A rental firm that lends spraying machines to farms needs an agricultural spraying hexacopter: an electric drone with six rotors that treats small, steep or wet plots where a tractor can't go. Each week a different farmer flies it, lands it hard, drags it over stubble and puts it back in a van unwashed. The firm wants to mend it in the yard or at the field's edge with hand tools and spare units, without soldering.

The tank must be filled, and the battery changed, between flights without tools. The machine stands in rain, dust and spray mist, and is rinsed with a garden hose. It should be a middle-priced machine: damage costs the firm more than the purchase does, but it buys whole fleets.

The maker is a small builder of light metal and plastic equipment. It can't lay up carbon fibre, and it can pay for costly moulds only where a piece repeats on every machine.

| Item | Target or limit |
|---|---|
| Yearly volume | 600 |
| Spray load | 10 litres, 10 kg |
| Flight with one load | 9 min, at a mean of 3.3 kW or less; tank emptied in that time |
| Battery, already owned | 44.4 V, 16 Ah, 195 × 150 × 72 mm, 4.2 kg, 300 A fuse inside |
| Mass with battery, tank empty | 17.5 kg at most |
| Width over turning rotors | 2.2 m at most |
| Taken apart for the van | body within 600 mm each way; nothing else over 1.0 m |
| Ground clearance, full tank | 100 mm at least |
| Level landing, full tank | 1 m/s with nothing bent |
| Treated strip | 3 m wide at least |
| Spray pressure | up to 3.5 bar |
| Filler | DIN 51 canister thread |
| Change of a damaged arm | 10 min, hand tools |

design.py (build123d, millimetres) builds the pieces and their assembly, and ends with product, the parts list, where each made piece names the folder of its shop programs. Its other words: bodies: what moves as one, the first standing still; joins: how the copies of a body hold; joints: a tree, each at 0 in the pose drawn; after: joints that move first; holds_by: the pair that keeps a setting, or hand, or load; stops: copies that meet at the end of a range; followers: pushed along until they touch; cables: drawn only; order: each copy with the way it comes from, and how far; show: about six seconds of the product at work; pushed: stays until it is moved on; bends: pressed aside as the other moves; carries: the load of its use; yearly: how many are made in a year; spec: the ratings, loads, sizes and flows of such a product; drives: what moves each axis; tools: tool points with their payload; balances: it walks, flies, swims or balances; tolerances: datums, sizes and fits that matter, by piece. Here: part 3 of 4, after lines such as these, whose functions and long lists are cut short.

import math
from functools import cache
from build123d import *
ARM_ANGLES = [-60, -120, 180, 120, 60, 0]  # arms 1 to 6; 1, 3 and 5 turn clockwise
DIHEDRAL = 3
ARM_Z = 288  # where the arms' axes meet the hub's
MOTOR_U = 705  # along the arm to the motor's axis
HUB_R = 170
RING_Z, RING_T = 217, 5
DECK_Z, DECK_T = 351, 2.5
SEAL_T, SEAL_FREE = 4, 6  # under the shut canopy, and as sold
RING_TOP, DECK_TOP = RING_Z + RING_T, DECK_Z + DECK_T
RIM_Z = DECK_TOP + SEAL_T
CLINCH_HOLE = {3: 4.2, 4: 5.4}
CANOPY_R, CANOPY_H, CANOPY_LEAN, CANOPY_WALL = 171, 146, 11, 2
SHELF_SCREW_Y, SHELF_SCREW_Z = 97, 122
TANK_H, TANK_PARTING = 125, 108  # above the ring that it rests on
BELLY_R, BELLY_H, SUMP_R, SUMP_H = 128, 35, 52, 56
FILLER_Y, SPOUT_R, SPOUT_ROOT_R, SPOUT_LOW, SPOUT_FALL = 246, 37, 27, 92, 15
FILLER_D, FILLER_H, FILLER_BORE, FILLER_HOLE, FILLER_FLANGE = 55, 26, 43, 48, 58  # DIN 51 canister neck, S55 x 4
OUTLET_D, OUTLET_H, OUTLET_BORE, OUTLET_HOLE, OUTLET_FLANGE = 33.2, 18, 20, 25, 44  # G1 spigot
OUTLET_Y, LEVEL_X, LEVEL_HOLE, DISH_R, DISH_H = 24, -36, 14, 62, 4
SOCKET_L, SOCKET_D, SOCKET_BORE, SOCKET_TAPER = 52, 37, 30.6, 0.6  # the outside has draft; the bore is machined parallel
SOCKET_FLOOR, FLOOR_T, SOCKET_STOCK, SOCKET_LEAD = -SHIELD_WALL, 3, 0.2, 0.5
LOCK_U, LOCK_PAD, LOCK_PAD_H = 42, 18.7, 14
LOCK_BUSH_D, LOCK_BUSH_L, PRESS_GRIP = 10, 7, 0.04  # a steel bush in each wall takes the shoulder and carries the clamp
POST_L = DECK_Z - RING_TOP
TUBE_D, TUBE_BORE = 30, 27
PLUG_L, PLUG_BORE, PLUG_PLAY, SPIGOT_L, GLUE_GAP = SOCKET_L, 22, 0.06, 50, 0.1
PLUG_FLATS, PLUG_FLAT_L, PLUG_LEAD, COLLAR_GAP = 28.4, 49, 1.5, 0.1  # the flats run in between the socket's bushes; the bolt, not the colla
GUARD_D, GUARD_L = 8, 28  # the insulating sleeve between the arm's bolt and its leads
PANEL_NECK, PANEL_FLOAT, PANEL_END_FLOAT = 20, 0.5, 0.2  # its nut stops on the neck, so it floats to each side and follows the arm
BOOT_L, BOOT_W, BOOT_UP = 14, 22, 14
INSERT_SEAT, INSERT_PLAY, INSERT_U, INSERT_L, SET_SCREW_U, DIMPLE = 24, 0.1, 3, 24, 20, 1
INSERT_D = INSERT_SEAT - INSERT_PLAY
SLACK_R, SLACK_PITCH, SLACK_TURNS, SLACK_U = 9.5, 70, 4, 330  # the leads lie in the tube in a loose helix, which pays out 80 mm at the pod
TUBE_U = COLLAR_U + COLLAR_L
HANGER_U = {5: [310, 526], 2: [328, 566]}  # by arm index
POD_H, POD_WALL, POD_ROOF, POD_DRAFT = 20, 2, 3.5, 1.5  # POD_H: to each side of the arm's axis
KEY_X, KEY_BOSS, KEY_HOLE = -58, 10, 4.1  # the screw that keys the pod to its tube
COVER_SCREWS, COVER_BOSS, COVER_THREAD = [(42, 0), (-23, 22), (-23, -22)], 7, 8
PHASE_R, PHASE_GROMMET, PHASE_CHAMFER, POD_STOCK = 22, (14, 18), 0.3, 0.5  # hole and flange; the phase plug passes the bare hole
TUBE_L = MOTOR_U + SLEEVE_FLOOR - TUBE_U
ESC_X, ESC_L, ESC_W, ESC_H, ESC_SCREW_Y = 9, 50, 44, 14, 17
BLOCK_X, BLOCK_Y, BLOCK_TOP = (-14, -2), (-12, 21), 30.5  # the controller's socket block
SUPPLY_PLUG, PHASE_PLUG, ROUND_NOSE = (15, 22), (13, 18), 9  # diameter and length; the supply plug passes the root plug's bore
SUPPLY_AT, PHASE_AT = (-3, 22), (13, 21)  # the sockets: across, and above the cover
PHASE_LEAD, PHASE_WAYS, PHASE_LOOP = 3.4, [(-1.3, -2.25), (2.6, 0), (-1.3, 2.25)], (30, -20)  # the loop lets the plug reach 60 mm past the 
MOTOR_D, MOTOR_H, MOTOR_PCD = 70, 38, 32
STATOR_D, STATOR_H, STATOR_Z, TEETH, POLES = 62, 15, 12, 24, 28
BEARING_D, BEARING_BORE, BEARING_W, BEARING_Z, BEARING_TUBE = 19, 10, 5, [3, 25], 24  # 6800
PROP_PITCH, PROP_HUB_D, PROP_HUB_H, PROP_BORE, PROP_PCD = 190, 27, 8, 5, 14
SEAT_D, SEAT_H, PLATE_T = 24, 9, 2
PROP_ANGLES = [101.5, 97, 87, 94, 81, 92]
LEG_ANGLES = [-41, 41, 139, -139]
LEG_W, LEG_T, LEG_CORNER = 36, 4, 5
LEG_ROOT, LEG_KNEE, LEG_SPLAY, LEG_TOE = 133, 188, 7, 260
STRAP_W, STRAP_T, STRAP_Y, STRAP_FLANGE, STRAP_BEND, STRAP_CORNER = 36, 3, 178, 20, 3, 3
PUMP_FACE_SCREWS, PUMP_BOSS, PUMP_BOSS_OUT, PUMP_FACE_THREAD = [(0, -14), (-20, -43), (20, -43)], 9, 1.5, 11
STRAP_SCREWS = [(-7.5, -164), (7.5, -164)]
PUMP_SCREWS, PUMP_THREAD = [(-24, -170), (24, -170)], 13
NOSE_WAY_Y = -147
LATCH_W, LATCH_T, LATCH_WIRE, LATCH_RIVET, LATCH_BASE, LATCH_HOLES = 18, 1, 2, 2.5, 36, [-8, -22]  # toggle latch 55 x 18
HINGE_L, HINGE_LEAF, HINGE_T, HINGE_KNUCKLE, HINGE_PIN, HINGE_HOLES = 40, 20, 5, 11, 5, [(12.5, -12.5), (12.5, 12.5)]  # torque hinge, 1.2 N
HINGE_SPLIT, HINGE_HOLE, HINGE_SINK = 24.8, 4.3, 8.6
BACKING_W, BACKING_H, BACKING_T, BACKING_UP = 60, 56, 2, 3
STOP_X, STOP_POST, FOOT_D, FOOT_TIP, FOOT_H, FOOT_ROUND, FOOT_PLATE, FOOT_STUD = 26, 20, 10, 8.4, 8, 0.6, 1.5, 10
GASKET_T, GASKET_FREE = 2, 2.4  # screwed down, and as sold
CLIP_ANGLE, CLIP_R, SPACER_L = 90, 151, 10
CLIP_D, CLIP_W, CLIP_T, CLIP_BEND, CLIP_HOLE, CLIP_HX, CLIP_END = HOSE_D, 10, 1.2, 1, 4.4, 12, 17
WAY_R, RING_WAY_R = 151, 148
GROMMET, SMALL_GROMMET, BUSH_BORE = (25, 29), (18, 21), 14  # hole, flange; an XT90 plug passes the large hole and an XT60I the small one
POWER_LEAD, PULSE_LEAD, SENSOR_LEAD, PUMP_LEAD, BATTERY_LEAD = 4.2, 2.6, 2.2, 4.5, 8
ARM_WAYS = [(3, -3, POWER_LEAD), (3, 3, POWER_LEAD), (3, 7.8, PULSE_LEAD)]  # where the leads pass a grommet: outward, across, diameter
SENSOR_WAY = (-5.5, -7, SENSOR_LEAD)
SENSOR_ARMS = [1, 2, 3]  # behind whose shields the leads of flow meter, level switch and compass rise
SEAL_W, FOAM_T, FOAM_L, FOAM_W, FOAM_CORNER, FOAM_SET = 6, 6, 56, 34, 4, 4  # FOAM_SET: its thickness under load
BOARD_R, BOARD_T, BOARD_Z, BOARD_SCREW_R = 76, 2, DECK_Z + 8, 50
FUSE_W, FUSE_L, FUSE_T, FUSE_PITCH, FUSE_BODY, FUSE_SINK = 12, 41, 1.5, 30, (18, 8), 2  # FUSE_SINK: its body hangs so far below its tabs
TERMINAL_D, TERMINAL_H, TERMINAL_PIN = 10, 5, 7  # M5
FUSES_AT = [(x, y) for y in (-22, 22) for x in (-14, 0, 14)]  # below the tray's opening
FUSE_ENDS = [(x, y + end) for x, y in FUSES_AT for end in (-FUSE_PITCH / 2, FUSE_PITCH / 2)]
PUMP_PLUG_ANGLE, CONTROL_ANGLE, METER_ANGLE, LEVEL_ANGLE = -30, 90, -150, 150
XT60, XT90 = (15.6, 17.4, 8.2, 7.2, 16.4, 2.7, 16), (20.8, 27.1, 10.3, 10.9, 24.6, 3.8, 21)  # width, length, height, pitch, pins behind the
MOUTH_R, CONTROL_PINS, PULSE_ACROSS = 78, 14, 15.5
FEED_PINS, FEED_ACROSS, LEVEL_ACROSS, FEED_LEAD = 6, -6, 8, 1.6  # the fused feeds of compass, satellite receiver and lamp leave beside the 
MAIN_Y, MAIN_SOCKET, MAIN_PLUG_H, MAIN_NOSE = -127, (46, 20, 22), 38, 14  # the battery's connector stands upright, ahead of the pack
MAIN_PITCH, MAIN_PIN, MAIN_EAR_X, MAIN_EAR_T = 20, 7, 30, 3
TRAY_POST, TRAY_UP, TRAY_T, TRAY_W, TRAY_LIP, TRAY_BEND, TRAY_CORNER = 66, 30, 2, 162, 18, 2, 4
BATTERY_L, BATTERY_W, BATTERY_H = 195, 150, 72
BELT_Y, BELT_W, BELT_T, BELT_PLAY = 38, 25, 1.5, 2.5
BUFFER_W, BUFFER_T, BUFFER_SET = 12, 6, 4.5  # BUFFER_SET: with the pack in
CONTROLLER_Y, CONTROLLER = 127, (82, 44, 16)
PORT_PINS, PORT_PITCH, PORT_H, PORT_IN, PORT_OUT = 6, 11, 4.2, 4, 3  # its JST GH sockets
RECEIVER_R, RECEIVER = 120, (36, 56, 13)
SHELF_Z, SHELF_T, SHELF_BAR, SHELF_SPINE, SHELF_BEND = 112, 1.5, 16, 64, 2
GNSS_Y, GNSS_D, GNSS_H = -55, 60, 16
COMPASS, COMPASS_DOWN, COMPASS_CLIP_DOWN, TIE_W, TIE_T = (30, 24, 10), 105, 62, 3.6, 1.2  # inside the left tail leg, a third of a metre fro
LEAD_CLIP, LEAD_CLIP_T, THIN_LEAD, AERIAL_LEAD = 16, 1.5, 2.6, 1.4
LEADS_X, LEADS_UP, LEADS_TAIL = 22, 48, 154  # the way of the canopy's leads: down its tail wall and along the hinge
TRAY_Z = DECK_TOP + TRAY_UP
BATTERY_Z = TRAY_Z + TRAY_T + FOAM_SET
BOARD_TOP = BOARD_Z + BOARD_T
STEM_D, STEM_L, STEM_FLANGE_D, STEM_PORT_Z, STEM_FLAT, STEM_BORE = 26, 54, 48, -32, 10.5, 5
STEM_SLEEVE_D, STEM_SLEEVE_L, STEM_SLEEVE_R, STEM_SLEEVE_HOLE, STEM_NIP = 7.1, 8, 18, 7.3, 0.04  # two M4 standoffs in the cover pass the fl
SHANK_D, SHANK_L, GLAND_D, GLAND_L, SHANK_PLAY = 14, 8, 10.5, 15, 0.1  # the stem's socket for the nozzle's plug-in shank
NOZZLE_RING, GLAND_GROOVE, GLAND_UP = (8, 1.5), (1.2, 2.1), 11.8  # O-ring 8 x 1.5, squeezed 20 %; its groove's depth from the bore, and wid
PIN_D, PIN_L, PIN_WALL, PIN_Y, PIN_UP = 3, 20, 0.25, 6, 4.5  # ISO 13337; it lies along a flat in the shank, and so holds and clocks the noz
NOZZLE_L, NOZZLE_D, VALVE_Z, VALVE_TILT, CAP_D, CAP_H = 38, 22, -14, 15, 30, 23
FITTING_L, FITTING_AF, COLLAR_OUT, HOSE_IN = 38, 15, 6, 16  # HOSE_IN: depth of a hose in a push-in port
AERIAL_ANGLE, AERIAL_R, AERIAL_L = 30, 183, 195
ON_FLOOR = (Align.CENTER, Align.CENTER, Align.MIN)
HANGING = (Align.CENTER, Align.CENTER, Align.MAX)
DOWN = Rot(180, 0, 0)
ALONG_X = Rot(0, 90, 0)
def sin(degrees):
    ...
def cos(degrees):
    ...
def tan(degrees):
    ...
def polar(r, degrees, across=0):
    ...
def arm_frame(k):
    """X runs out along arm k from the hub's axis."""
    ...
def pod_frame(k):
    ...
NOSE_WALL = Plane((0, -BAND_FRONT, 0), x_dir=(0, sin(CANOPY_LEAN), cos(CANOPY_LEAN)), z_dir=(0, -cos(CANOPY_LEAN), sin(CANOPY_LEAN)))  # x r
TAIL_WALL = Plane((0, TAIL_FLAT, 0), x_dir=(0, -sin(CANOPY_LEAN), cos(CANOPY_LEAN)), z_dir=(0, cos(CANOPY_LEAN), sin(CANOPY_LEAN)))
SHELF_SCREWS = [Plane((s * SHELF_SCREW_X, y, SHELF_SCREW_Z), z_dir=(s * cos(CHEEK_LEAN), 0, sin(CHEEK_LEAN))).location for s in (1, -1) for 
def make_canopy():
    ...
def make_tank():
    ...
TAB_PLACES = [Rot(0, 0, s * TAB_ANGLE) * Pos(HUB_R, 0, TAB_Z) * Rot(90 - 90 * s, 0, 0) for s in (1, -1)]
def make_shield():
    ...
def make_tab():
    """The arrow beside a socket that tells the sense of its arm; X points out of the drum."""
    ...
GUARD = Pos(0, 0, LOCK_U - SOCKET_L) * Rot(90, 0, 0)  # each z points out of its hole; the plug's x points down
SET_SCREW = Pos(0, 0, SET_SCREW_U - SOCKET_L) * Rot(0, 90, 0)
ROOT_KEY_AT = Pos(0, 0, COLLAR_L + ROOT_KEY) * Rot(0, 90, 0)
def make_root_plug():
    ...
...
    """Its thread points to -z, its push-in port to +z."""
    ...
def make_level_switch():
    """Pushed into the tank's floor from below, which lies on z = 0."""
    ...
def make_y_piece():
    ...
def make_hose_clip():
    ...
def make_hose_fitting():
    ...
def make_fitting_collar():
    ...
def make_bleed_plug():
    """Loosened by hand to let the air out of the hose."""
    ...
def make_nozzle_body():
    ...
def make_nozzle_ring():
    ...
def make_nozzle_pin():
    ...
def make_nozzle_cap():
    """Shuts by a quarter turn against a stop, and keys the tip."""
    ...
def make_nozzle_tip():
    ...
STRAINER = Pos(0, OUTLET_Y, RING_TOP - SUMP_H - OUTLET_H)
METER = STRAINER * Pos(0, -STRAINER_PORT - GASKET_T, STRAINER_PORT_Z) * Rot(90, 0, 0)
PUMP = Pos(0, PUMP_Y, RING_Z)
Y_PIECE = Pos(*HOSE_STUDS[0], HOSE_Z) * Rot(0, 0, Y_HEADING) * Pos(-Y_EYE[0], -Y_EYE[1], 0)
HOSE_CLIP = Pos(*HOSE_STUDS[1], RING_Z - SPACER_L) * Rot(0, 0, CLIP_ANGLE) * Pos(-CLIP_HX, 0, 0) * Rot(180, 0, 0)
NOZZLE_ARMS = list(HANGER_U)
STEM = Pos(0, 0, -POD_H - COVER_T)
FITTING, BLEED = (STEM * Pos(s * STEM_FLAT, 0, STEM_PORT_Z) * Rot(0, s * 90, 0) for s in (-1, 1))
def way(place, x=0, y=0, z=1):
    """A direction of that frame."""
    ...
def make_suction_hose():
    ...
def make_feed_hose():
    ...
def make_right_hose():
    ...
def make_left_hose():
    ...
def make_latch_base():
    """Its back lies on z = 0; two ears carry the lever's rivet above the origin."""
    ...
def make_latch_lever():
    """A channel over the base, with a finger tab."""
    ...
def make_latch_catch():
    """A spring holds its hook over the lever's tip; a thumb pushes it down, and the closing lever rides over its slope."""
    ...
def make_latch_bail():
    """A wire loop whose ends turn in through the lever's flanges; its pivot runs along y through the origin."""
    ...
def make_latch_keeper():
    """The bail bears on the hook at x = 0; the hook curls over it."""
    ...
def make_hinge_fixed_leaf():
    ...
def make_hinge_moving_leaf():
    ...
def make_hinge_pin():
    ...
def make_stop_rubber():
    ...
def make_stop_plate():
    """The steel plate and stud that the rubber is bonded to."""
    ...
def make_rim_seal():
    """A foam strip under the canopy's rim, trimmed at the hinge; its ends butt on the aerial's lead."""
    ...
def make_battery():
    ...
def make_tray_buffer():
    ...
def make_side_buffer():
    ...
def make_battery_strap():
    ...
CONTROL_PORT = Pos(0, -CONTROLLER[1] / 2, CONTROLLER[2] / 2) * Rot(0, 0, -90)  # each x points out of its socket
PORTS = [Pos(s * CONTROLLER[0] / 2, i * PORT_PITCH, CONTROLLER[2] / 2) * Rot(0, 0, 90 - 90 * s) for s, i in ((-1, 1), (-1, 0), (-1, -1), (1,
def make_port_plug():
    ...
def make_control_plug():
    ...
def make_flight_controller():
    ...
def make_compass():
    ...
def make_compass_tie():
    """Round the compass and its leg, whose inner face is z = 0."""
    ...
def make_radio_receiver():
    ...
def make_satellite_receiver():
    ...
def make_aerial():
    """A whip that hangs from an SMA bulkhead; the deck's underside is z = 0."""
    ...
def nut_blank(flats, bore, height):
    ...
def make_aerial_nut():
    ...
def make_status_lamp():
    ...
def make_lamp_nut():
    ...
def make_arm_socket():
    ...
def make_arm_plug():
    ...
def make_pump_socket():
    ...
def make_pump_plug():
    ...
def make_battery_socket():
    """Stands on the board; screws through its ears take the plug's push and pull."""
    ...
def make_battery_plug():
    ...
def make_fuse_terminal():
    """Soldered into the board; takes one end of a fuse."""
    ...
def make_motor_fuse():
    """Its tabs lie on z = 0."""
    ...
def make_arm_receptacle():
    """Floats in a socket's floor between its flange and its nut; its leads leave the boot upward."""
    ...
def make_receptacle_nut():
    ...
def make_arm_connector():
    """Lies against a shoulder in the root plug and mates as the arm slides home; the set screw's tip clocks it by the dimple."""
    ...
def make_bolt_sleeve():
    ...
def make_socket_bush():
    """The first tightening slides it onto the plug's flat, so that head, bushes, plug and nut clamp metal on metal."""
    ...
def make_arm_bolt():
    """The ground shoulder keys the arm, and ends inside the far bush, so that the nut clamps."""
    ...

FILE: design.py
def signal_connector(pins):
    """A side-entry JST PH header with its plug; the leads leave at x = 0."""
    with BuildPart() as header:
        with Locations((-6.3, 0)):
            Box(7.6, 2 * pins + 1.9, 4.8, align=ON_FLOOR)
        with Locations((-1.5, 0, 0.4)):
            Box(3, 2 * pins + 1.4, 4.2, align=ON_FLOOR)
    return header.part


def make_pulse_connector():
    return signal_connector(2)


def make_sensor_connector():
    return signal_connector(3)


def make_feed_connector():
    return signal_connector(FEED_PINS)


def make_control_connector():
    return signal_connector(CONTROL_PINS)


def grommet(hole, flange, panel, bores):
    """The flange lies on z = 0; a cone leads the barb through the hole."""
    with BuildPart() as ring:
        with BuildSketch(Plane.XZ):
            Polygon((0, 2), (0, -panel - 3), (hole / 2 - 0.6, -panel - 3), (hole / 2 + 0.7, -panel - 0.4), (hole / 2 + 0.7, -panel),
                    (hole / 2, -panel), (hole / 2, 0), (flange / 2, 0), (flange / 2, 1.2), (flange / 2 - 0.8, 2), align=None)
        revolve(axis=Axis.Z)
        for x, y, d in bores:
            with Locations((x, y)):
                Hole(d / 2)
    return ring.part


def make_grommet():
    return grommet(*GROMMET, DECK_T, ARM_WAYS)


def make_sensor_grommet():
    return grommet(*GROMMET, DECK_T, [*ARM_WAYS, SENSOR_WAY])


def make_small_grommet():
    return grommet(*SMALL_GROMMET, DECK_T, [(0, 0, PUMP_LEAD)])


def make_pod_grommet():
    return grommet(*PHASE_GROMMET, POD_ROOF, [(x, y, PHASE_LEAD) for x, y in PHASE_WAYS])


def make_ring_grommet():
    return grommet(*SMALL_GROMMET, RING_T, [(0, 0, BUSH_BORE)])


def make_lead_clip():
    """Sticks on z = 0; two leads slip in under its finger and lie along x."""
    with BuildPart() as clip:
        with BuildSketch():
            RectangleRounded(LEAD_CLIP, LEAD_CLIP, 2)
        extrude(amount=LEAD_CLIP_T)
        with BuildSketch(Plane.YZ.offset(-4)):
            under = LEAD_CLIP_T + THIN_LEAD + 0.1
            Polygon((-4.6, 0), (-3.4, 0), (-3.4, under), (3.4, under), (4, under - 1), (5.6, under), (4.6, under + 1.2), (-4.6, under + 1.2), align=None)
        extrude(amount=8)
    return clip.part


# ---------------------------------------------------------------- bought: fasteners
CAP_HEAD = {3: (5.5, 3, 2.5), 4: (7, 4, 3), 5: (8.5, 5, 4)}  # diameter, height, key
BUTTON_HEAD = {3: (5.7, 1.65, 2), 4: (7.6, 2.2, 2.5)}
SUNK_HEAD, SET_SCREW_L = (8.96, 2.48, 2.5), 4  # ISO 10642 M4
LOCK_NUT = {3: (5.5, 2.4, 4), 4: (7, 3.2, 5), 5: (8, 4.7, 6.2)}  # flats, thread, height
CLINCH_BODY = {3: (6.3, 1.5), 4: (7.9, 2)}
WASHER, STEM_WASHER, WAVE_WASHER = (7, 3.2, 0.5), (9, 4.3, 0.8), (9, 4.3, 0.5)  # outside, bore, thickness


@cache
def screw(d, length, button=False):
    across, high, key = (BUTTON_HEAD if button else CAP_HEAD)[d]
    with BuildPart() as bolt:
        with BuildSketch(Plane.XZ):
            with BuildLine():
                Polyline((0, high), (0, -length), (0.38 * d, -length), (d / 2, 0.12 * d - length), (d / 2, 0), (across / 2, 0), (across / 2, (0.15 if button else 0.9) * high))
                if button:
                    RadiusArc((across / 2, 0.15 * high), (0.62 * key, high), -0.6 * across)
                    Line((0.62 * key, high), (0, high))
                else:
                    Polyline((across / 2, 0.9 * high), (0.45 * across, high), (0, high))
            make_face()
        revolve(axis=Axis.Z)
        with BuildSketch(Plane.XY.offset(high)):
            RegularPolygon(key / 2, 6, major_radius=False)
        extrude(amount=-0.55 * high, mode=Mode.SUBTRACT)
    return bolt.part


@cache
def headless_screw(d, length, across, high, key):
    """Countersunk, or a set screw; its top lies on z = 0."""
    with BuildPart() as bolt:
        with BuildSketch(Plane.XZ):
            Polygon((0, 0), (0, -length), (0.38 * d, -length), (d / 2, 0.12 * d - length), (d / 2, -high), (across / 2, 0), align=None)
        revolve(axis=Axis.Z)
        with BuildSketch():
            RegularPolygon(key / 2, 6, major_radius=False)
        extrude(amount=-1.8, mode=Mode.SUBTRACT)
    return bolt.part


@cache
def lock_nut(d):
    flats, thread, high = LOCK_NUT[d]
    with BuildPart() as nut:
        add(nut_blank(flats, d, thread))
        add(tube(0.94 * flats, d, high))
        chamfer(nut.edges().group_by(Axis.Z)[-1].sort_by(SortBy.RADIUS)[-1], 0.4)
    return nut.part


@cache
def clinch_nut(d):
    with BuildPart() as nut:
        Cylinder(CLINCH_BODY[d][0] / 2, CLINCH_BODY[d][1], align=ON_FLOOR)
        Cylinder(CLINCH_HOLE[d] / 2, 0.9, align=HANGING)
        Hole(d / 2)
    return nut.part


@cache
def stud(d, length):
    with BuildPart() as pin:
        Cylinder(d / 2, length, align=ON_FLOOR)
        chamfer(pin.edges().group_by(Axis.Z)[-1], 0.12 * d)
    return pin.part


# ---------------------------------------------------------------- places
ARMS = range(6)
CW, CCW = [0, 2, 4], [1, 3, 5]
ROOTS = [arm_frame(k) * Pos(HUB_R, 0, 0) for k in ARMS]
PLUGS = [root * Pos(SOCKET_L, 0, 0) * ALONG_X for root in ROOTS]
GROMMETS = [Rot(0, 0, a) * Pos(WAY_R, 0, DECK_TOP) for a in ARM_ANGLES]
PODS = [pod_frame(k) for k in ARMS]
MOTORS = [pod * Pos(0, 0, POD_H) for pod in PODS]
SEATS = [motor * Pos(0, 0, MOTOR_H) * Rot(0, 0, angle) for motor, angle in zip(MOTORS, PROP_ANGLES)]
BELLS = [seat * Pos(0, 0, -MOTOR_H) for seat in SEATS]
PROPS = [seat * Pos(0, 0, SEAT_H + PROP_HUB_H / 2) for seat in SEATS]
PLATES = [prop * Pos(0, 0, PROP_HUB_H / 2) for prop in PROPS]
NOZZLES = [PODS[k] * STEM * Pos(0, 0, -STEM_L) for k in NOZZLE_ARMS]
PLAIN_ARMS = [k for k in ARMS if k not in NOZZLE_ARMS]
CONTROLLERS = [pod * Pos(0, 0, -POD_H) for pod in PODS]
STEM_FIXINGS = [CONTROLLERS[k] * Pos(x, y) * DOWN for k in NOZZLE_ARMS for x, y in STEM_SLEEVES]
FILLER = Pos(0, FILLER_Y, RING_TOP + TANK_H + FILLER_H)
LEVEL = Pos(LEVEL_X, 0, RING_TOP - SUMP_H)
CONTROLLER_AT = Pos(0, CONTROLLER_Y, DECK_TOP + FOAM_T)
RECEIVER_AT = Rot(0, 0, AERIAL_ANGLE) * Pos(RECEIVER_R, 0, DECK_TOP + FOAM_T)
GNSS = CANOPY * Pos(0, GNSS_Y, SHELF_Z + FOAM_T)
MAIN = Pos(0, MAIN_Y, BOARD_TOP)
LEG_FACE = Rot(0, 0, LEG_ANGLES[2]) * Pos(LEG_KNEE, 0, RING_Z - LEG_T / 2) * Rot(0, -LEG_SPLAY - 90, 0) * Pos(0, 0, LEG_T / 2)  # x runs up the leg's inner face
COMPASS_AT, LEG_CLIP = LEG_FACE * Pos(-COMPASS_DOWN, 0, 0), LEG_FACE * Pos(-COMPASS_CLIP_DOWN, 0, 0)
DECK_CLIP = Pos(-32, LEADS_TAIL, DECK_TOP)
WALL_CLIP = CANOPY * TAIL_WALL.location * Pos(LEADS_UP, LEADS_X, -CANOPY_WALL - BACKING_T) * DOWN
SHELF_CLIP = CANOPY * Pos(LEADS_X, SHELF_SCREW_Y, SHELF_Z) * Rot(0, 0, 90)
LOCK_FACE = PLUG_FLATS / 2 + LOCK_BUSH_L
SUNK_TOP = HINGE_T + (SUNK_HEAD[0] - HINGE_SINK) / 2
BUFFER_Z = TRAY_Z + TRAY_LIP - BUFFER_W / 2


def mouth(angle, across=0):
    return Rot(0, 0, angle) * Pos(MOUTH_R, across, BOARD_TOP)


def at(places, z):
    return [Pos(x, y, z) for x, y in places]


if __name__ == "__main__":
    shield, tab, plug, arm_tube, hanger, pod, cover = make_shield(), make_tab(), make_root_plug(), make_arm_tube(), make_hose_hanger(), make_pod(), make_pod_cover()
    base, stator, windings, bell, magnets, bearing = make_motor_base(), make_motor_stator(), make_motor_windings(), make_motor_bell(), make_motor_magnets(), make_motor_bearing()
    controller, seat, plate, cw, ccw = make_motor_controller(), make_propeller_seat(), make_propeller_plate(), make_propeller_cw(), make_propeller_ccw()
    post, leg, pad, stem, fitting, collar = make_post(), make_leg(), make_foam_pad(), make_nozzle_stem(), make_hose_fitting(), make_fitting_collar()
    nozzle, nozzle_cap, tip, belt, way_grommet = make_nozzle_body(), make_nozzle_cap(), make_nozzle_tip(), make_battery_strap(), make_grommet()
    socket, lead_plug, sensor_connector, pulse_connector, port_plug = make_arm_socket(), make_arm_plug(), make_sensor_connector(), make_pulse_connector(), make_port_plug()
    receptacle, receptacle_nut, connector, sleeve, sensor_grommet = make_arm_receptacle(), make_receptacle_nut(), make_arm_connector(), make_bolt_sleeve(), make_sensor_grommet()
    bleed_plug, stop_post, stop_plate, stop_rubber = make_bleed_plug(), tube(8, 4, STOP_POST), make_stop_plate(), make_stop_rubber()
    ring_grommet, lead_clip, pod_grommet, supply_plug, phase_plug = make_ring_grommet(), make_lead_clip(), make_pod_grommet(), make_supply_plug(), make_phase_plug()
    socket_bush, arm_bolt, nozzle_cover, nozzle_ring, nozzle_pin = make_socket_bush(), make_arm_bolt(), make_nozzle_pod_cover(), make_nozzle_ring(), make_nozzle_pin()
    stem_sleeve, stem_washer = tube(STEM_SLEEVE_D, 4, STEM_SLEEVE_L), tube(*STEM_WASHER)
    standoff, tray_post, spacer, washer = tube(CLINCH_HOLE[3], 3, BOARD_Z - DECK_Z), tube(8, 4, TRAY_UP), tube(8, 4.2, SPACER_L), tube(*WASHER)
    fuse, fuse_terminal = make_motor_fuse(), make_fuse_terminal()
    assembly = Compound(children=[
        Pos(0, 0, RING_Z) * make_tank_ring(),  # Tank ring-1
        Pos(0, 0, DECK_Z) * make_deck(),  # Deck-1
        *[p * post for p in at(POSTS, RING_TOP)],  # Post
        *[p * DOWN * screw(4, 12, True) for p in at(POSTS, RING_Z)],  # Ring screw, thread lock
        *[p * screw(4, 12, True) for p in at(POSTS, DECK_TOP)],  # Deck screw, thread lock
        *[p * shield for p in ROOTS],  # Socket shield
        *[p * Pos(LOCK_U, s * PLUG_FLATS / 2, 0) * Rot(-s * 90, 0, 0) * socket_bush for p in ROOTS for s in (1, -1)],  # Socket bush
        *[p * receptacle for p in ROOTS],  # Arm receptacle
        *[p * Pos(SOCKET_FLOOR + PANEL_END_FLOAT, 0, 0) * ALONG_X * receptacle_nut for p in ROOTS],  # Receptacle nut

        *[Rot(0, 0, ARM_ANGLES[k]) * p * tab for k in CW for p in TAB_PLACES],  # Blue tab
        *[Rot(0, 0, ARM_ANGLES[k]) * p * tab for k in CCW for p in TAB_PLACES],  # Orange tab
        *[Rot(0, 0, a) * leg for a in LEG_ANGLES],  # Leg
        *[p * DOWN * stud(5, 16) for p in at(LEG_STUD_PLACES, RING_TOP)],  # Leg stud
        *[p * DOWN * lock_nut(5) for p in at(LEG_STUD_PLACES, RING_Z - LEG_T)],  # Leg nut
        Pos(0, 0, RING_TOP) * make_tank(),  # Tank-1
        *[Rot(0, 0, a) * Pos(100, 0, DECK_Z) * DOWN * pad for a in (30, 150, 270)],  # Tank pad
        FILLER * Pos(0, 0, -FILLER_H) * make_filler_neck(),  # Filler neck-1
        STRAINER * Pos(0, 0, OUTLET_H) * DOWN * make_outlet_spigot(),  # Outlet spigot-1
        FILLER * make_filler_cap(),  # Filler cap-1
        FILLER * Pos(0, 0, GASKET_T - GASKET_FREE) * make_filler_gasket(),  # Filler gasket-1
        STRAINER * make_strainer(),  # Strainer-1
        STRAINER * Pos(0, 0, -GASKET_T) * make_outlet_gasket(),  # Outlet gasket-1
        METER * make_flow_meter(),  # Flow meter-1
        METER * DOWN * make_port_gasket(),  # Port gasket-1
        LEVEL * make_level_switch(),  # Level switch-1
        PUMP * make_pump(),  # Pump-1
        *[PUMP * p * screw(4, PUMP_FACE_THREAD - 1, True) for p in PUMP_FACE],  # Pump head screw
        *[p * screw(4, 16, True) for p in at(PUMP_SCREWS, RING_TOP)],  # Pump screw, thread lock
        Y_PIECE * make_y_piece(),  # Y-piece-1
        HOSE_CLIP * make_hose_clip(),  # Hose clip-1
        *[p * DOWN * stud(4, 25) for p in at(HOSE_STUDS, RING_TOP)],  # Hose stud
        *[p * DOWN * spacer for p in at(HOSE_STUDS, RING_Z)],  # Hose spacer
        *[Pos(x, y, RING_Z - SPACER_L - grip) * DOWN * lock_nut(4) for (x, y), grip in zip(HOSE_STUDS, (4, 2 * CLIP_T + 0.2))],  # Hose nut
        Pos(0, 0, 0) * make_suction_hose(),  # Suction hose-1
        Pos(0, 0, 0) * make_feed_hose(),  # Feed hose-1
        Pos(0, 0, 0) * make_right_hose(),  # Right hose-1
        Pos(0, 0, 0) * make_left_hose(),  # Left hose-1
        Pos(0, 0, 0) * make_nose_strap(),  # Nose strap-1
        *[p * clinch_nut(4) for p in at(STRAP_SCREWS, RING_TOP + STRAP_T) + [p * DOWN for p in at(STRAP_SCREWS, DECK_Z - STRAP_T)]],  # Strap nut
        *[p * DOWN * screw(4, 10, True) for p in at(STRAP_SCREWS, RING_Z)],  # Lower strap screw, thread lock
        *[p * screw(4, 8, True) for p in at(STRAP_SCREWS, DECK_TOP)],  # Upper strap screw, thread lock
        LATCH * make_latch_base(),  # Latch base-1
        LATCH * make_latch_lever(),  # Latch lever-1
        LATCH * make_latch_catch(),  # Latch catch-1
        BAIL * make_latch_bail(),  # Latch bail-1
        *[LATCH * Pos(x, 0, -STRAP_T) * DOWN * clinch_nut(3) for x in LATCH_HOLES],  # Latch nut
        *[LATCH * Pos(x, 0, LATCH_T) * screw(3, 6, True) for x in LATCH_HOLES],  # Latch screw, thread lock
        *[PLUGS[k] * plug for k in CW],  # Blue root plug
        *[PLUGS[k] * plug for k in CCW],  # Orange root plug
        *[p * GUARD * Pos(0, 0, -GUARD_L / 2) * sleeve for p in PLUGS],  # Bolt sleeve
        *[p * connector for p in ROOTS],  # Arm connector
        *[p * SET_SCREW * Pos(0, 0, INSERT_D / 2 - DIMPLE + SET_SCREW_L) * headless_screw(3, SET_SCREW_L, 3, 1, 1.5) for p in PLUGS],  # Connector screw, thread lock
        *[p * ROOT_KEY_AT * Pos(0, 0, TUBE_D / 2) * screw(3, 5, True) for p in PLUGS],  # Root key screw, thread lock
        *[p * Pos(LOCK_U, LOCK_FACE, 0) * Rot(-90, 0, 0) * arm_bolt for p in ROOTS],  # Arm bolt
        *[p * Pos(LOCK_U, -LOCK_FACE, 0) * Rot(90, 0, 0) * lock_nut(5) for p in ROOTS],  # Arm nut
        *[arm_frame(k) * Pos(TUBE_U, 0, 0) * ALONG_X * arm_tube for k in ARMS],  # Arm tube
        *[arm_frame(k) * Pos(u, 0, 0) * ALONG_X * hanger for k in NOZZLE_ARMS for u in HANGER_U[k]],  # Hose hanger
        *[p * pod for p in PODS],  # Motor pod
        *[p * Pos(KEY_X, 0, POD_H) * screw(4, 8, True) for p in PODS],  # Key screw, thread lock
        *[p * Pos(0, -PHASE_R, POD_H - POD_ROOF) * DOWN * pod_grommet for p in PODS],  # Pod grommet
        *[PODS[k] * STEM * cover for k in PLAIN_ARMS],  # Pod cover
        *[PODS[k] * STEM * nozzle_cover for k in NOZZLE_ARMS],  # Nozzle pod cover
        *[p * STEM * Pos(x, y) * DOWN * screw(3, 8, True) for p in PODS for x, y in COVER_SCREWS],  # Cover screw, thread lock
        *[p * controller for p in CONTROLLERS],  # Motor controller
        *[p * STEM * Pos(0, y) * DOWN * screw(3, 8, True) for p in PODS for y in (-ESC_SCREW_Y, ESC_SCREW_Y)],  # Controller screw, thread lock
        *[p * SUPPLY_PORT * supply_plug for p in CONTROLLERS],  # Supply plug
        *[p * PHASE_PORT * phase_plug for p in CONTROLLERS],  # Phase plug
        *[p * base for p in MOTORS],  # Motor base
        *[p * stator for p in MOTORS],  # Motor stator
        *[p * windings for p in MOTORS],  # Motor windings
        *[p * Pos(0, 0, z) * bearing for p in MOTORS for z in BEARING_Z],  # Motor bearing
        *[p * bell for p in BELLS],  # Motor bell
        *[p * magnets for p in BELLS],  # Motor magnets
        *[p * Pos(x, y, -POD_ROOF) * DOWN * screw(4, 8) for p in MOTORS for x, y in MOTOR_SCREWS],  # Motor screw, thread lock
        *[p * seat for p in SEATS],  # Propeller seat
        *[PROPS[k] * cw for k in CW],  # Propeller CW
        *[PROPS[k] * ccw for k in CCW],  # Propeller CCW
        *[PLATES[k] * plate for k in CW],  # Bright propeller plate
        *[PLATES[k] * plate for k in CCW],  # Black propeller plate
        *[p * Pos(x, y, PLATE_T) * screw(3, 25) for p in PLATES for x, y in PROP_SCREWS],  # Propeller screw, thread lock
        *[PODS[k] * STEM * stem for k in NOZZLE_ARMS],  # Nozzle stem
        *[p * stem_sleeve for p in STEM_FIXINGS],  # Stem standoff
        *[p * Pos(0, 0, STEM_SLEEVE_L) * stem_washer for p in STEM_FIXINGS],  # Stem washer
        *[p * Pos(0, 0, STEM_SLEEVE_L + STEM_WASHER[2]) * screw(4, 8, True) for p in STEM_FIXINGS],  # Stem screw, thread lock
        *[PODS[k] * FITTING * fitting for k in NOZZLE_ARMS],  # Hose fitting
        *[PODS[k] * FITTING * Pos(0, 0, FITTING_L) * collar for k in NOZZLE_ARMS],  # Fitting collar
        *[PODS[k] * BLEED * bleed_plug for k in NOZZLE_ARMS],  # Bleed plug
        *[p * nozzle for p in NOZZLES],  # Nozzle body
        *[p * Pos(0, 0, GLAND_UP) * nozzle_ring for p in NOZZLES],  # Nozzle O-ring
        *[p * NOZZLE_PIN * nozzle_pin for p in NOZZLES],  # Nozzle pin
        *[p * Pos(0, 0, -NOZZLE_L) * nozzle_cap for p in NOZZLES],  # Nozzle cap
        *[p * Pos(0, 0, -NOZZLE_L) * tip for p in NOZZLES],  # Nozzle tip
        *[GROMMETS[k] * way_grommet for k in ARMS if k not in SENSOR_ARMS],  # Grommet
        *[GROMMETS[k] * sensor_grommet for k in SENSOR_ARMS],  # Sensor grommet
        Pos(0, NOSE_WAY_Y, DECK_TOP) * make_small_grommet(),  # Small grommet-1
        *[p * DOWN * ring_grommet for p in at([RING_WAYS[k] for k in (*SENSOR_ARMS, -1)], RING_Z)],  # Ring grommet
        *[p * lead_clip for p in (DECK_CLIP, LEG_CLIP, WALL_CLIP, SHELF_CLIP)],  # Lead clip
        Pos(0, 0, DECK_TOP) * make_rim_seal(),  # Rim seal-1
        *[p * standoff for p in at(BOARD_SCREWS + MAIN_SCREWS, DECK_Z)],  # Board standoff
        Pos(0, 0, BOARD_Z) * make_power_board(),  # Power board-1
        *[p * screw(3, 6, True) for p in at(BOARD_SCREWS, BOARD_TOP)],  # Board screw, thread lock
        *[p * fuse_terminal for p in at(FUSE_ENDS, BOARD_TOP)],  # Fuse terminal
        *[p * fuse for p in at(FUSES_AT, BOARD_TOP + TERMINAL_H)],  # Motor fuse
        *[p * screw(5, 8) for p in at(FUSE_ENDS, BOARD_TOP + TERMINAL_H + FUSE_T)],  # Fuse screw, thread lock
        *[mouth(a) * socket for a in ARM_ANGLES],  # Power socket
        *[mouth(a) * lead_plug for a in ARM_ANGLES],  # Power plug
        *[mouth(a, PULSE_ACROSS) * pulse_connector for a in ARM_ANGLES],  # Pulse connector
        mouth(PUMP_PLUG_ANGLE) * make_pump_socket(),  # Pump socket-1
        mouth(PUMP_PLUG_ANGLE) * make_pump_plug(),  # Pump plug-1
        MAIN * make_battery_socket(),  # Battery socket-1
        *[p * screw(3, 10, True) for p in at(MAIN_SCREWS, BOARD_TOP + MAIN_EAR_T)],  # Socket screw, thread lock
        MAIN * make_battery_plug(),  # Battery plug-1
        mouth(CONTROL_ANGLE) * make_control_connector(),  # Control connector-1
        *[p * sensor_connector for p in (mouth(METER_ANGLE), mouth(LEVEL_ANGLE, LEVEL_ACROSS))],  # Sensor connector
        mouth(LEVEL_ANGLE, FEED_ACROSS) * make_feed_connector(),  # Feed connector-1
        CONTROLLER_AT * make_flight_controller(),  # Flight controller-1
        CONTROLLER_AT * CONTROL_PORT * make_control_plug(),  # Control plug-1
        *[CONTROLLER_AT * p * port_plug for p in PORTS],  # Port plug
        COMPASS_AT * make_compass(),  # Compass-1
        COMPASS_AT * make_compass_tie(),  # Compass tie-1
        RECEIVER_AT * make_radio_receiver(),  # Radio receiver-1
        GNSS * make_satellite_receiver(),  # Satellite receiver-1
        *[p * DOWN * pad for p in (CONTROLLER_AT * Rot(0, 0, 90), RECEIVER_AT, GNSS)],  # Damping pad
        Pos(*AERIAL_AT, DECK_Z) * make_aerial(),  # Aerial-1
        Pos(*AERIAL_AT, DECK_TOP) * make_aerial_nut(),  # Aerial nut-1
        *[p * stud(4, 10) for p in at(TRAY_POSTS, DECK_Z)],  # Tray stud
        *[p * tray_post for p in at(TRAY_POSTS, DECK_TOP)],  # Tray spacer
        Pos(0, 0, TRAY_Z) * make_battery_tray(),  # Battery tray-1
        *[p * screw(4, 8, True) for p in at(TRAY_POSTS, TRAY_Z + TRAY_T)],  # Tray screw, thread lock
        *[Pos(x, y, TRAY_Z + TRAY_T) * pad for x in (-50, 50) for y in (-31, 31)],  # Battery pad
        *[Rot(0, 0, a) * Pos(0, TRAY_HALF - TRAY_T / 2, BUFFER_Z) * make_tray_buffer() for a in (0, 180)],  # Tray buffer
        *[Rot(0, 0, a) * Pos(0, SIDE_X, BUFFER_Z) * make_side_buffer() for a in (90, 270)],  # Side buffer
        Pos(0, 0, BATTERY_Z) * make_battery(),  # Battery-1
        *[Pos(0, y, TRAY_Z) * belt for y in (-BELT_Y, BELT_Y)],  # Battery strap
        HINGE_FIXED * make_hinge_fixed_leaf(),  # Hinge fixed leaf-1
        HINGE_MOVING * make_hinge_moving_leaf(),  # Hinge moving leaf-1
        HINGE_FIXED * make_hinge_pin(),  # Hinge pin-1
        *[p * DOWN * clinch_nut(4) for p in at(HINGE_SCREWS, DECK_Z)],  # Hinge nut
        *[p * headless_screw(4, 10, *SUNK_HEAD) for p in at(HINGE_SCREWS, DECK_TOP + SUNK_TOP)],  # Hinge screw, thread lock
        *[p * stud(4, 10) for p in at(STOPS, DECK_Z)],  # Stop stud
        *[p * stop_post for p in at(STOPS, DECK_TOP)],  # Stop spacer
        *[p * DOWN * stop_plate for p in at(STOPS, DECK_TOP + STOP_POST)],  # Stop plate
        *[p * DOWN * stop_rubber for p in at(STOPS, DECK_TOP + STOP_POST)],  # Stop rubber
        CANOPY * make_canopy(),  # Canopy-1
        BACKING * make_hinge_backing(),  # Hinge backing-1
        *[p * Pos(0, 0, SUNK_TOP) * headless_screw(4, 16, *SUNK_HEAD) for p in LEAF_SCREWS],  # Leaf screw
        *[p * Pos(0, 0, -CANOPY_WALL - BACKING_T) * DOWN * lock_nut(4) for p in LEAF_SCREWS],  # Leaf nut
        KEEPER * make_latch_keeper(),  # Latch keeper-1
        *[p * Pos(0, 0, LATCH_T) * screw(3, 8, True) for p in KEEPER_SCREWS],  # Canopy screw
        *[p * Pos(0, 0, -CANOPY_WALL) * DOWN * washer for p in KEEPER_SCREWS],  # Canopy washer
        *[p * Pos(0, 0, -CANOPY_WALL - WASHER[2]) * DOWN * lock_nut(3) for p in KEEPER_SCREWS],  # Canopy nut
        CANOPY * make_shelf(),  # Shelf-1
        *[CANOPY * p * Pos(0, 0, -CANOPY_WALL - SHELF_T) * DOWN * clinch_nut(4) for p in SHELF_SCREWS],  # Shelf nut
        *[CANOPY * p * tube(*WAVE_WASHER) for p in SHELF_SCREWS],  # Shelf spring washer
        *[CANOPY * p * Pos(0, 0, WAVE_WASHER[2]) * screw(4, 8, True) for p in SHELF_SCREWS],  # Shelf screw
        LAMP * make_status_lamp(),  # Status lamp-1
        LAMP * Pos(0, 0, -CANOPY_WALL) * DOWN * make_lamp_nut(),  # Lamp nut-1
    ])


# ---------------------------------------------------------------- leads
def xyz(v):
    return [round(c, 4) for c in v]


def point(place, x=0, y=0, z=0):
    return (place * Pos(x, y, z)).position


def lead(d, finish, corners, bodies=None):
    """A lead that runs straight from corner to corner and bends at 3.2 diameters; bodies: the one that carries each corner."""
    corners, radius = [Vector(c) for c in corners], 3.2 * d
    bodies, ways = bodies or ["frame"] * len(corners), [(b - a).normalized() for a, b in zip(corners, corners[1:])]
    through = [[bodies[0], xyz(corners[0]), xyz(ways[0])]]
    for corner, body, before, after in zip(corners[1:], bodies[1:], ways, ways[1:]):
        back = max(radius * tan(before.get_angle(after) / 2), 2)
        through += [[body, xyz(corner - before * back), xyz(before)], [body, xyz(corner + after * back), xyz(after)]]
    return {"d": d, "finish": finish, "through": through + [[bodies[-1], xyz(corners[-1]), xyz(ways[-1])]]}


def spoke(angle, r, z, across=0):
    return (*polar(r, angle, across), z)


PLUG_Z, PUMP_PLUG_Z, SIGNAL_Z = BOARD_TOP + XT90[2] / 2, BOARD_TOP + XT60[2] / 2, BOARD_TOP + 2.5
OVER_Z = PLUG_Z + 11  # other leads cross over the arms' at this height
IN_CLIP = LEAD_CLIP_T + THIN_LEAD / 2
SHELF_UP = (SHELF_Z + IN_CLIP + (CANOPY_WALL + BACKING_T + IN_CLIP) * sin(CANOPY_LEAN)) / cos(CANOPY_LEAN) - LEADS_UP  # from the wall's clip up to the shelf
ARM_LEADS = [  # colour; its plug on the board: end, height, across; at the arm's root and in the supply plug: across, height
    ("red rubber", (MOUTH_R + XT90[6], PLUG_Z, -XT90[3] / 2), ((-2.4, 6.5), (-2.4, -1.5))), ("black rubber", (MOUTH_R + XT90[6], PLUG_Z, XT90[3] / 2), ((2.4, 6.5), (2.4, -1.5))),
    ("white rubber", (MOUTH_R, SIGNAL_Z, PULSE_ACROSS), ((6.2, 5.6), (2.4, 2.6)))]


def hub_lead(k, i):
    """From the receptacle's boot up through the deck to its plug on the board."""
    a, (out, y, d), (finish, (end, z, across), _) = ARM_ANGLES[k], ARM_WAYS[i], ARM_LEADS[i]
    r = WAY_R + out
    foot = ARM_Z + r * tan(DIHEDRAL) + BOOT_UP / cos(DIHEDRAL)
    return lead(d, finish, [spoke(a, r, foot, y), spoke(a, r, DECK_TOP + 2 + 3.2 * d, y), spoke(a, MOUTH_R + XT90[6] + 8, z, across), spoke(a, end, z, across)])


def arm_lead(k, i):
    """From the connector in the root plug over the bolt's sleeve, and in a loose helix along the tube to the supply plug."""
    finish, _, (root, plug) = ARM_LEADS[i]
    start, end, y, z = math.degrees(math.atan2(root[1], root[0])), MOTOR_U + BLOCK_X[0] - SUPPLY_PLUG[1], SUPPLY_AT[0] + plug[0], SUPPLY_AT[1] - POD_H + plug[1]
    helix = [((SLACK_U + q * SLACK_PITCH / 4, *polar(SLACK_R, angle)), (SLACK_PITCH, *polar(2 * math.pi * SLACK_R, angle + 90))) for q in range(4 * SLACK_TURNS + 1) for angle in [start + 45 + 90 * q]]
    marks = [*[((u, *root), (1, 0, 0)) for u in (HUB_R + INSERT_U + INSERT_L, SLACK_U - 20)], *helix, *[((u, y, z), (1, 0, 0)) for u in (end - 15, end)]]
    return {"d": ARM_WAYS[i][2], "finish": finish, "through": [["frame", xyz(point(arm_frame(k), *p)), xyz(way(arm_frame(k), *d).normalized())] for p, d in marks]}


def phase_lead(k, finish, out, side):
    """From the windings down through the pod's grommet, and in a loop round the pod's front to the phase plug."""
    x, y, z = PHASE_LOOP[0] - side, PHASE_AT[0] - side, PHASE_AT[1] + out
    corners = [(out, side - PHASE_R, 2 * POD_H + STATOR_Z - 4), (out, side - PHASE_R, z), (x, PHASE_LOOP[1] + side, z), (x, y, z), (BLOCK_X[1] + PHASE_PLUG[1], y, z)]
    return lead(PHASE_LEAD, finish, [point(CONTROLLERS[k], *corner) for corner in corners])


def sensor_lead(start, k, end):
    """From under the tank up behind the shield of arm k, past its receptacle and through the deck."""
    a, (out, y, d) = ARM_ANGLES[k], SENSOR_WAY
    rise = [spoke(a, RING_WAY_R, RING_Z - 55), spoke(a, RING_WAY_R, RING_TOP + 14), spoke(a, WAY_R + out, RING_TOP + 44, y), spoke(a, WAY_R + out, DECK_TOP + FOAM_T + CONTROLLER[2] / 2, y)]
    return lead(d, "grey rubber", [*start, *rise, *end])


def to_board(angle, across=0):
    return [spoke(angle, 100, SIGNAL_Z, across), spoke(angle, MOUTH_R, SIGNAL_Z, across)]


def to_port(port, straight):
    return [point(CONTROLLER_AT * port, PORT_OUT + straight), point(CONTROLLER_AT * port, PORT_OUT)]


def feed_lead(i):
    """The supply pair of the lamp, the satellite receiver or the compass: from its own fuse on the board to the back of its port's plug, where it joins that lead."""
    across, port = FEED_ACROSS + 4 * (1 - i), CONTROLLER_AT * PORTS[i] * Pos(0, 2.5, 0)
    rise = [spoke(LEVEL_ANGLE, r, z, across) for r, z in ((MOUTH_R, SIGNAL_Z), (92, SIGNAL_Z), (118 - 4 * i, OVER_Z))]
    return lead(FEED_LEAD, "red rubber", [*rise, point(port, 22, 0, OVER_Z - CONTROLLER_Z), point(port, PORT_OUT + 5), point(port, PORT_OUT)])


def canopy_lead(start, side, port):
    """Through the clip on the tail wall, in a loop along the hinge that takes up the canopy's swing, and through the deck's clip to the flight controller."""
    o, low = side * (THIN_LEAD / 2 + 0.2), DECK_TOP + IN_CLIP
    moving, end = [*start, point(WALL_CLIP, -20, -o, IN_CLIP)], to_port(port, 11 + o)
    fixed = [(LEADS_X + o, LEADS_TAIL + 1 + o, low + 1), (-12, LEADS_TAIL + o, low), (end[0].X, LEADS_TAIL + o, low), *end]
    return lead(THIN_LEAD, "black rubber", moving + fixed, ["canopy"] * len(moving) + ["frame"] * len(fixed))


def battery_lead(side, finish):
    """From the plug's top in a loop that lets it be pulled, into the front of the pack."""
    x, wide, high = side * MAIN_PITCH / 2, side * (BATTERY_W / 2 - 13), BATTERY_Z + BATTERY_H - 12
    return lead(BATTERY_LEAD, finish, [point(MAIN, x, 0, MAIN_SOCKET[2] + MAIN_PLUG_H), (x, MAIN_Y, high), (wide, MAIN_Y, high), (wide, -BATTERY_L / 2, high)])


# Rails. 44.4 V (50.4 V full), 77 A in a loaded hover and 242 A for seconds at full thrust: 320 A battery with its 300 A fuse > 6 AWG leads > 250 A anti-spark plug, the only isolator > power board.
# Each motor takes 36 A at its peak, and its controller limits it to 40 A: board > 50 A fuse > 45 A XT90 plug > 12 AWG pair > 45 A connector in the arm's socket > 12 AWG pair in the tube >
# 45 A supply plug > controller in the pod > 45 A phase plug > three 14 AWG phase leads. Its pulse pair runs beside them from a plug of its own on the board. It has no brake or encoder.
# Pump, 44.4 V 1.4 A: board > fuse > XT60I plug > three-core lead behind the nose strap > the pump's own controller.
# Flight 5 V, 1 A, from a converter and fuse of its own: flight controller and, from its port, the radio receiver, 0.5 A (14-way lead, with the seven pulse lines, the pack's voltage and both sensors).
# The stop is the motor cut on the radio, which ends all pulses.
# Outside 5 V, 1 A, from a second converter and fuse, 0.23 A in all: satellite receiver 0.1 A, lamp 0.08 A and compass 0.02 A, each through a 0.2 A resettable fuse that trips at 0.4 A,
# and its feed pair; only their signals enter the flight controller's ports. Flow meter and level switch, 15 mA each at 4.4 V: each through a 39 ohm resistor, so that a flooded one draws 0.13 A.
GNSS_Z, CONTROLLER_Z = RIM_Z + SHELF_Z + FOAM_T + 6, DECK_TOP + FOAM_T + CONTROLLER[2] / 2
CONTROL_END = CONTROLLER_Y - CONTROLLER[1] / 2 - PORT_OUT
cables = [
    *[run(k, i) for k in ARMS for run in (hub_lead, arm_lead) for i in range(3)],
    *[phase_lead(k, finish, *at) for k in ARMS for finish, at in zip(("red rubber", "blue rubber", "black rubber"), PHASE_WAYS)],
    *[feed_lead(i) for i in range(3)],
    battery_lead(-1, "red rubber"), battery_lead(1, "black rubber"),
    lead(PUMP_LEAD, "black rubber", [*[(0, y, z) for y, z in ((NOSE_WAY_Y, RING_Z - 3), (NOSE_WAY_Y, RING_TOP + 12), (8 - STRAP_Y, RING_TOP + 36), (8 - STRAP_Y, DECK_Z - 40), (NOSE_WAY_Y, DECK_Z - 14), (NOSE_WAY_Y, OVER_Z))],
                                     (44, NOSE_WAY_Y + 4, OVER_Z), spoke(PUMP_PLUG_ANGLE, 140, OVER_Z), spoke(PUMP_PLUG_ANGLE, 106, PUMP_PLUG_Z), spoke(PUMP_PLUG_ANGLE, MOUTH_R + XT60[6], PUMP_PLUG_Z)]),
    sensor_lead([point(METER, -11, 0, 16), point(METER, -30, 0, 16)], SENSOR_ARMS[0], to_board(METER_ANGLE)),
    sensor_lead([point(LEVEL, z=-14), point(LEVEL, z=-26)], SENSOR_ARMS[1], to_board(LEVEL_ANGLE, LEVEL_ACROSS)),
    sensor_lead([point(COMPASS_AT, COMPASS[0] / 2, 0, IN_CLIP), point(LEG_CLIP, 20, 0, IN_CLIP)], SENSOR_ARMS[2], to_port(PORTS[2], 8)),
    lead(1.4, "grey rubber", [(0, MOUTH_R, SIGNAL_Z), (0, MOUTH_R + 6, SIGNAL_Z), (0, CONTROL_END - 6, CONTROLLER_Z), (0, CONTROL_END, CONTROLLER_Z)]),
    lead(SENSOR_LEAD, "grey rubber", [point(RECEIVER_AT, 8, RECEIVER[1] / 2, 9), point(RECEIVER_AT, 8, RECEIVER[1] / 2 + 8, 9), spoke(52, 130, OVER_Z), spoke(65, 134, OVER_Z), *to_port(PORTS[3], 11)]),
    lead(AERIAL_LEAD, "white rubber", [spoke(AERIAL_ANGLE, r, DECK_TOP + z) for r, z in ((AERIAL_R, 5), (AERIAL_R, 16), (AERIAL_R - 9.5, 16), (AERIAL_R - 9.5, SEAL_T / 2), (158, SEAL_T / 2), (146, FOAM_T + 6), (RECEIVER_R + RECEIVER[0] / 2, FOAM_T + 6))]),
    canopy_lead([(LEADS_X + 1.5, GNSS_Y + 18, GNSS_Z), (LEADS_X + 1.5, GNSS_Y + 40, GNSS_Z), point(SHELF_CLIP, -40, -1.5, IN_CLIP), point(WALL_CLIP, SHELF_UP, -1.5, IN_CLIP)], 1, PORTS[1]),
    canopy_lead([point(LAMP, z=-12), point(LAMP, z=-28), point(WALL_CLIP, 18, 1.5, IN_CLIP)], -1, PORTS[0]),
]


# ---------------------------------------------------------------- order of assembly
def n(name, *numbers):
    return [f"{name}-{i}" for i in numbers]

def each(name, count, k=0):
    """The k-th run of so many copies."""
    return n(name, *range(k * count + 1, (k + 1) * count + 1))


def put(copies, direction=None, travel=30, **more):
    return {"put": copies, **({"from": xyz(direction), "travel": travel} if direction is not None else {}), **more}


def group(name, steps, direction, travel):
    return [{"group": name, "steps": steps}, put([f"@{name}"], direction, travel)]


def sense(k, clockwise, anticlockwise, count=1):
    return each(anticlockwise if k % 2 else clockwise, count, k // 2)


UP, BELOW, AHEAD = Vector(0, 0, 1), Vector(0, 0, -1), Vector(0, -1, 0)
LOCK = ", thread lock"


def motor_pieces(k):
    return [f"Motor {part}-{k + 1}" for part in ("base", "stator", "windings", "bell", "magnets")] + each("Motor bearing", 2, k)


def arm_steps(k):
    i, out, side, up = k + 1, way(PODS[k], 1, 0, 0), way(PODS[k], 0, 1, 0), way(PODS[k])
    controller = [put(n("Motor controller", i), up, 20), put(each("Controller screw" + LOCK, 2, k), -up, 10)]
    if k in NOZZLE_ARMS:
        j = NOZZLE_ARMS.index(k)
        nozzle = [put([f"Nozzle {part}-{j + 1}" for part in ("body", "cap", "tip")]), put(n("Nozzle O-ring", j + 1), up, 6)]
        cover = [put(n("Nozzle pod cover", j + 1)), put(each("Stem standoff", 2, j), up, 10), *controller,
                 put(n("Nozzle stem", j + 1), -up, 20), put(each("Stem washer", 2, j), -up, 6), put(each("Stem screw" + LOCK, 2, j), -up, 10),
                 *group(f"nozzle {i}", nozzle, -up, GLAND_L + 3), put(n("Nozzle pin", j + 1), out, PIN_L + 4),
                 put(n("Hose fitting", j + 1) + n("Fitting collar", j + 1), -out, 12), put(n("Bleed plug", j + 1), out, 12)]
        hangers = [put([hanger], out, TUBE_L) for hanger in each("Hose hanger", 2, j)]
    else:
        cover, hangers = [put(n("Pod cover", PLAIN_ARMS.index(k) + 1)), *controller], []
    # Both plugs hang out of the open pod on their leads, and are pushed home before the cover is lifted on
    cover += [put(n("Supply plug", i), -out, ROUND_NOSE + 2), put(n("Phase plug", i), out, ROUND_NOSE + 2)]
    # The phase plug passes the roof's bare hole; then the split grommet is shut round its leads and pushed in
    pod = [put(n("Motor pod", i)), put(motor_pieces(k), up, 20), put(each("Motor screw" + LOCK, 4, k), -up, 50), put(n("Pod grommet", i), -up, 12)]
    # The harness goes in supply plug first, and the sleeve is pressed in under its leads; that plug then passes down the tube and into the pod
    root = [put(sense(k, "Blue root plug", "Orange root plug")), put(n("Arm connector", i), -out, 30), put(n("Connector screw" + LOCK, i), -up, 8), put(n("Bolt sleeve", i), side, 32)]
    # Root and pod cure in a jig that holds the motor's seat square to the plug's flats
    arm = [put(n("Arm tube", i)), *hangers, *group(f"root {i}", root, -out, SPIGOT_L + 5), put(n("Root key screw" + LOCK, i), -up, 8), *group(f"pod {i}", pod, out, 45), put(n("Key screw" + LOCK, i), up, 10),
           *group(f"pod cover {i}", cover, -up, BLOCK_TOP + 5), put(each("Cover screw" + LOCK, 3, k), -up, 10)]
    return [*group(f"arm {i}", arm, out, PLUG_L + 5), put(n("Arm bolt", i), side, 55), put(n("Arm nut", i), -side, 12)]


def shield_steps(k):
    tabs = [put([tab], way(Rot(0, 0, ARM_ANGLES[k]) * place, 1, 0, 0), 8) for tab, place in zip(sense(k, "Blue tab", "Orange tab", 2), TAB_PLACES)]
    # The bushes are pressed in until they meet a gauge 0.1 wider than the plug's flats; the arm's nut draws them that much together
    bushes = [put([bush], way(ROOTS[k], 0, s, 0), 8) for bush, s in zip(each("Socket bush", 2, k), (1, -1))]
    out = way(ROOTS[k], 1, 0, 0)
    return group(f"shield {k + 1}", [put(n("Socket shield", k + 1)), *tabs, put(n("Arm receptacle", k + 1), -out, 45), put(n("Receptacle nut", k + 1), out, SOCKET_L + 8), *bushes], UP, POST_L + 5)


def propeller_steps(k):
    up = way(PODS[k])
    return [put(n("Propeller seat", k + 1), up, 8), put(sense(k, "Propeller CW", "Propeller CCW"), up, 16), put(sense(k, "Bright propeller plate", "Black propeller plate"), up, 8), put(each("Propeller screw" + LOCK, 3, k), up, 28)]


NOSE_OUT, TAIL_OUT = NOSE_WALL.z_dir, TAIL_WALL.z_dir
DECK_GROMMETS = each("Grommet", 3) + each("Sensor grommet", 3) + ["Small grommet-1"]
BOARD_SOCKETS = each("Fuse terminal", 12) + each("Power socket", 6) + each("Pulse connector", 6) + each("Sensor connector", 2) + ["Pump socket-1", "Battery socket-1", "Control connector-1", "Feed connector-1"]
order = [
    put(["Tank ring-1"]), put(each("Leg stud", 8), UP, 20), put(each("Hose stud", 2), UP, 30), put(each("Leg", 4), BELOW, 20), put(each("Leg nut", 8), BELOW, 12),
    put(each("Post", 12), UP, 10), put(each("Ring screw" + LOCK, 12), BELOW, 15),  # tightened once the shields and the deck are on
    *[step for k in ARMS for step in shield_steps(k)],
    *group("tank", [put(["Tank-1"]), put(["Filler neck-1"], UP, 10), put(["Outlet spigot-1"], BELOW, 10), put(["Level switch-1"], BELOW, 24), put(["Outlet gasket-1"], BELOW, 10), put(["Strainer-1"], BELOW, 16), put(["Port gasket-1"], AHEAD, 6), put(["Flow meter-1"], AHEAD, 14)], UP, 250),
    *group("nose strap", [put(["Nose strap-1"]), put(n("Strap nut", 1, 2), UP, 6), put(n("Strap nut", 3, 4), BELOW, 6), put(each("Latch nut", 2), -AHEAD, 6)], AHEAD, 25),
    put(each("Lower strap screw" + LOCK, 2), BELOW, 12), put(["Compass-1"], way(LEG_FACE), 10), put(["Compass tie-1"], in_place="tied"), put(["Lead clip-2"], way(LEG_FACE), 8),
    put(each("Ring grommet", 4), BELOW, 10),  # each plug passes the bare hole first; then the split bush is shut round its lead and pushed in
    put(["Pump-1", *each("Pump head screw", 3)], BELOW, 20), put(each("Pump screw" + LOCK, 2), UP, 18),
    put(each("Hose spacer", 2), BELOW, 25), put(["Y-piece-1"], BELOW, 16), put(["Hose clip-1"], BELOW, 16), put(each("Hose nut", 2), BELOW, 12),
    *group("deck", [put(["Deck-1"]), put(each("Tray stud", 4) + each("Stop stud", 2), BELOW, 12), put(each("Board standoff", 6), BELOW, 10), put(each("Hinge nut", 2), BELOW, 6), put(each("Tank pad", 3), BELOW, 10)], UP, 20),
    put(DECK_GROMMETS, UP, 8),  # the deck is lowered over the leads' plugs; then the split grommets seal its holes
    put(each("Deck screw" + LOCK, 12), UP, 15), put(each("Upper strap screw" + LOCK, 2), UP, 10), put(["Aerial-1"], BELOW, 10), put(["Aerial nut-1"], UP, 8),
    *[step for k in ARMS for step in arm_steps(k)],
    *[put([f"{name} hose-1"], in_place="threaded") for name in ("Suction", "Feed", "Right", "Left")],  # the two short ones are only bent and pushed in
    *group("board", [put(["Power board-1"]), put(BOARD_SOCKETS, UP, 10), put(each("Motor fuse", 6), UP, 8), put(each("Fuse screw" + LOCK, 12), UP, 12)], UP, 20), put(each("Board screw" + LOCK, 4) + each("Socket screw" + LOCK, 2), UP, 12),
    *[put(n("Power plug", k + 1), Vector(*polar(1, ARM_ANGLES[k])), 10) for k in ARMS], put(["Pump plug-1"], Vector(*polar(1, PUMP_PLUG_ANGLE)), 10),
    put(["Rim seal-1"], UP, 10), put(["Lead clip-1"], UP, 10), put(n("Damping pad", 1, 2), UP, 10), put(["Flight controller-1"], UP, 20), put(["Radio receiver-1"], UP, 20),
    put(["Control plug-1"], AHEAD, 6), *[put(n("Port plug", i), way(p, 1, 0, 0), 6) for i, p in enumerate(PORTS, 1)],
    put(each("Tray spacer", 4), UP, 12), put(["Battery tray-1"], UP, 20), put(each("Tray screw" + LOCK, 4), UP, 10), put(each("Battery pad", 4), UP, 10), put(each("Tray buffer", 2) + each("Side buffer", 2), UP, 10),
    put(each("Stop spacer", 2), UP, 12), *[put(n("Stop plate", i) + n("Stop rubber", i), UP, 12) for i in (1, 2)],
    *[step for k in ARMS for step in propeller_steps(k)],
    put(["Battery-1"], UP, 30), put(each("Battery strap", 2), in_place="tied"),
    put(["Battery plug-1"], UP, 30),
    *group("canopy", [
        put(["Canopy-1"]), put(["Status lamp-1"], TAIL_OUT, 15), put(["Lamp nut-1"], -TAIL_OUT, 12), put(["Hinge backing-1"], -TAIL_OUT, 8), put(["Lead clip-3"], -TAIL_OUT, 8),
        put(["Hinge fixed leaf-1", "Hinge moving leaf-1", "Hinge pin-1"], TAIL_OUT, 10), put(each("Leaf screw", 2), TAIL_OUT, 17), put(each("Leaf nut", 2), -TAIL_OUT, 10),
        put(["Latch keeper-1"], NOSE_OUT, 10), put(each("Canopy screw", 2), NOSE_OUT, 10), put(each("Canopy washer", 2), -NOSE_OUT, 8), put(each("Canopy nut", 2), -NOSE_OUT, 8),
        *group("shelf", [put(["Shelf-1"]), *[put(n("Shelf nut", i + 1), -way(p), 5) for i, p in enumerate(SHELF_SCREWS)], put(["Damping pad-3"], UP, 10), put(["Satellite receiver-1"], UP, 10), put(["Lead clip-4"], UP, 10)], BELOW, CANOPY_H),
        *[put(n(name, i + 1), way(p), 10) for i, p in enumerate(SHELF_SCREWS) for name in ("Shelf spring washer", "Shelf screw")]], UP, 120),
    put(each("Hinge screw" + LOCK, 2), UP, 12),
    put(["Latch base-1", "Latch lever-1", "Latch catch-1", "Latch bail-1"], path=[[0, 0, 3.1], [0, -20, 0]]), put(each("Latch screw" + LOCK, 2), AHEAD, 4),  # driven with the lever open
    put(["Filler gasket-1"], UP, 10), put(["Filler cap-1"], UP, 25),
]
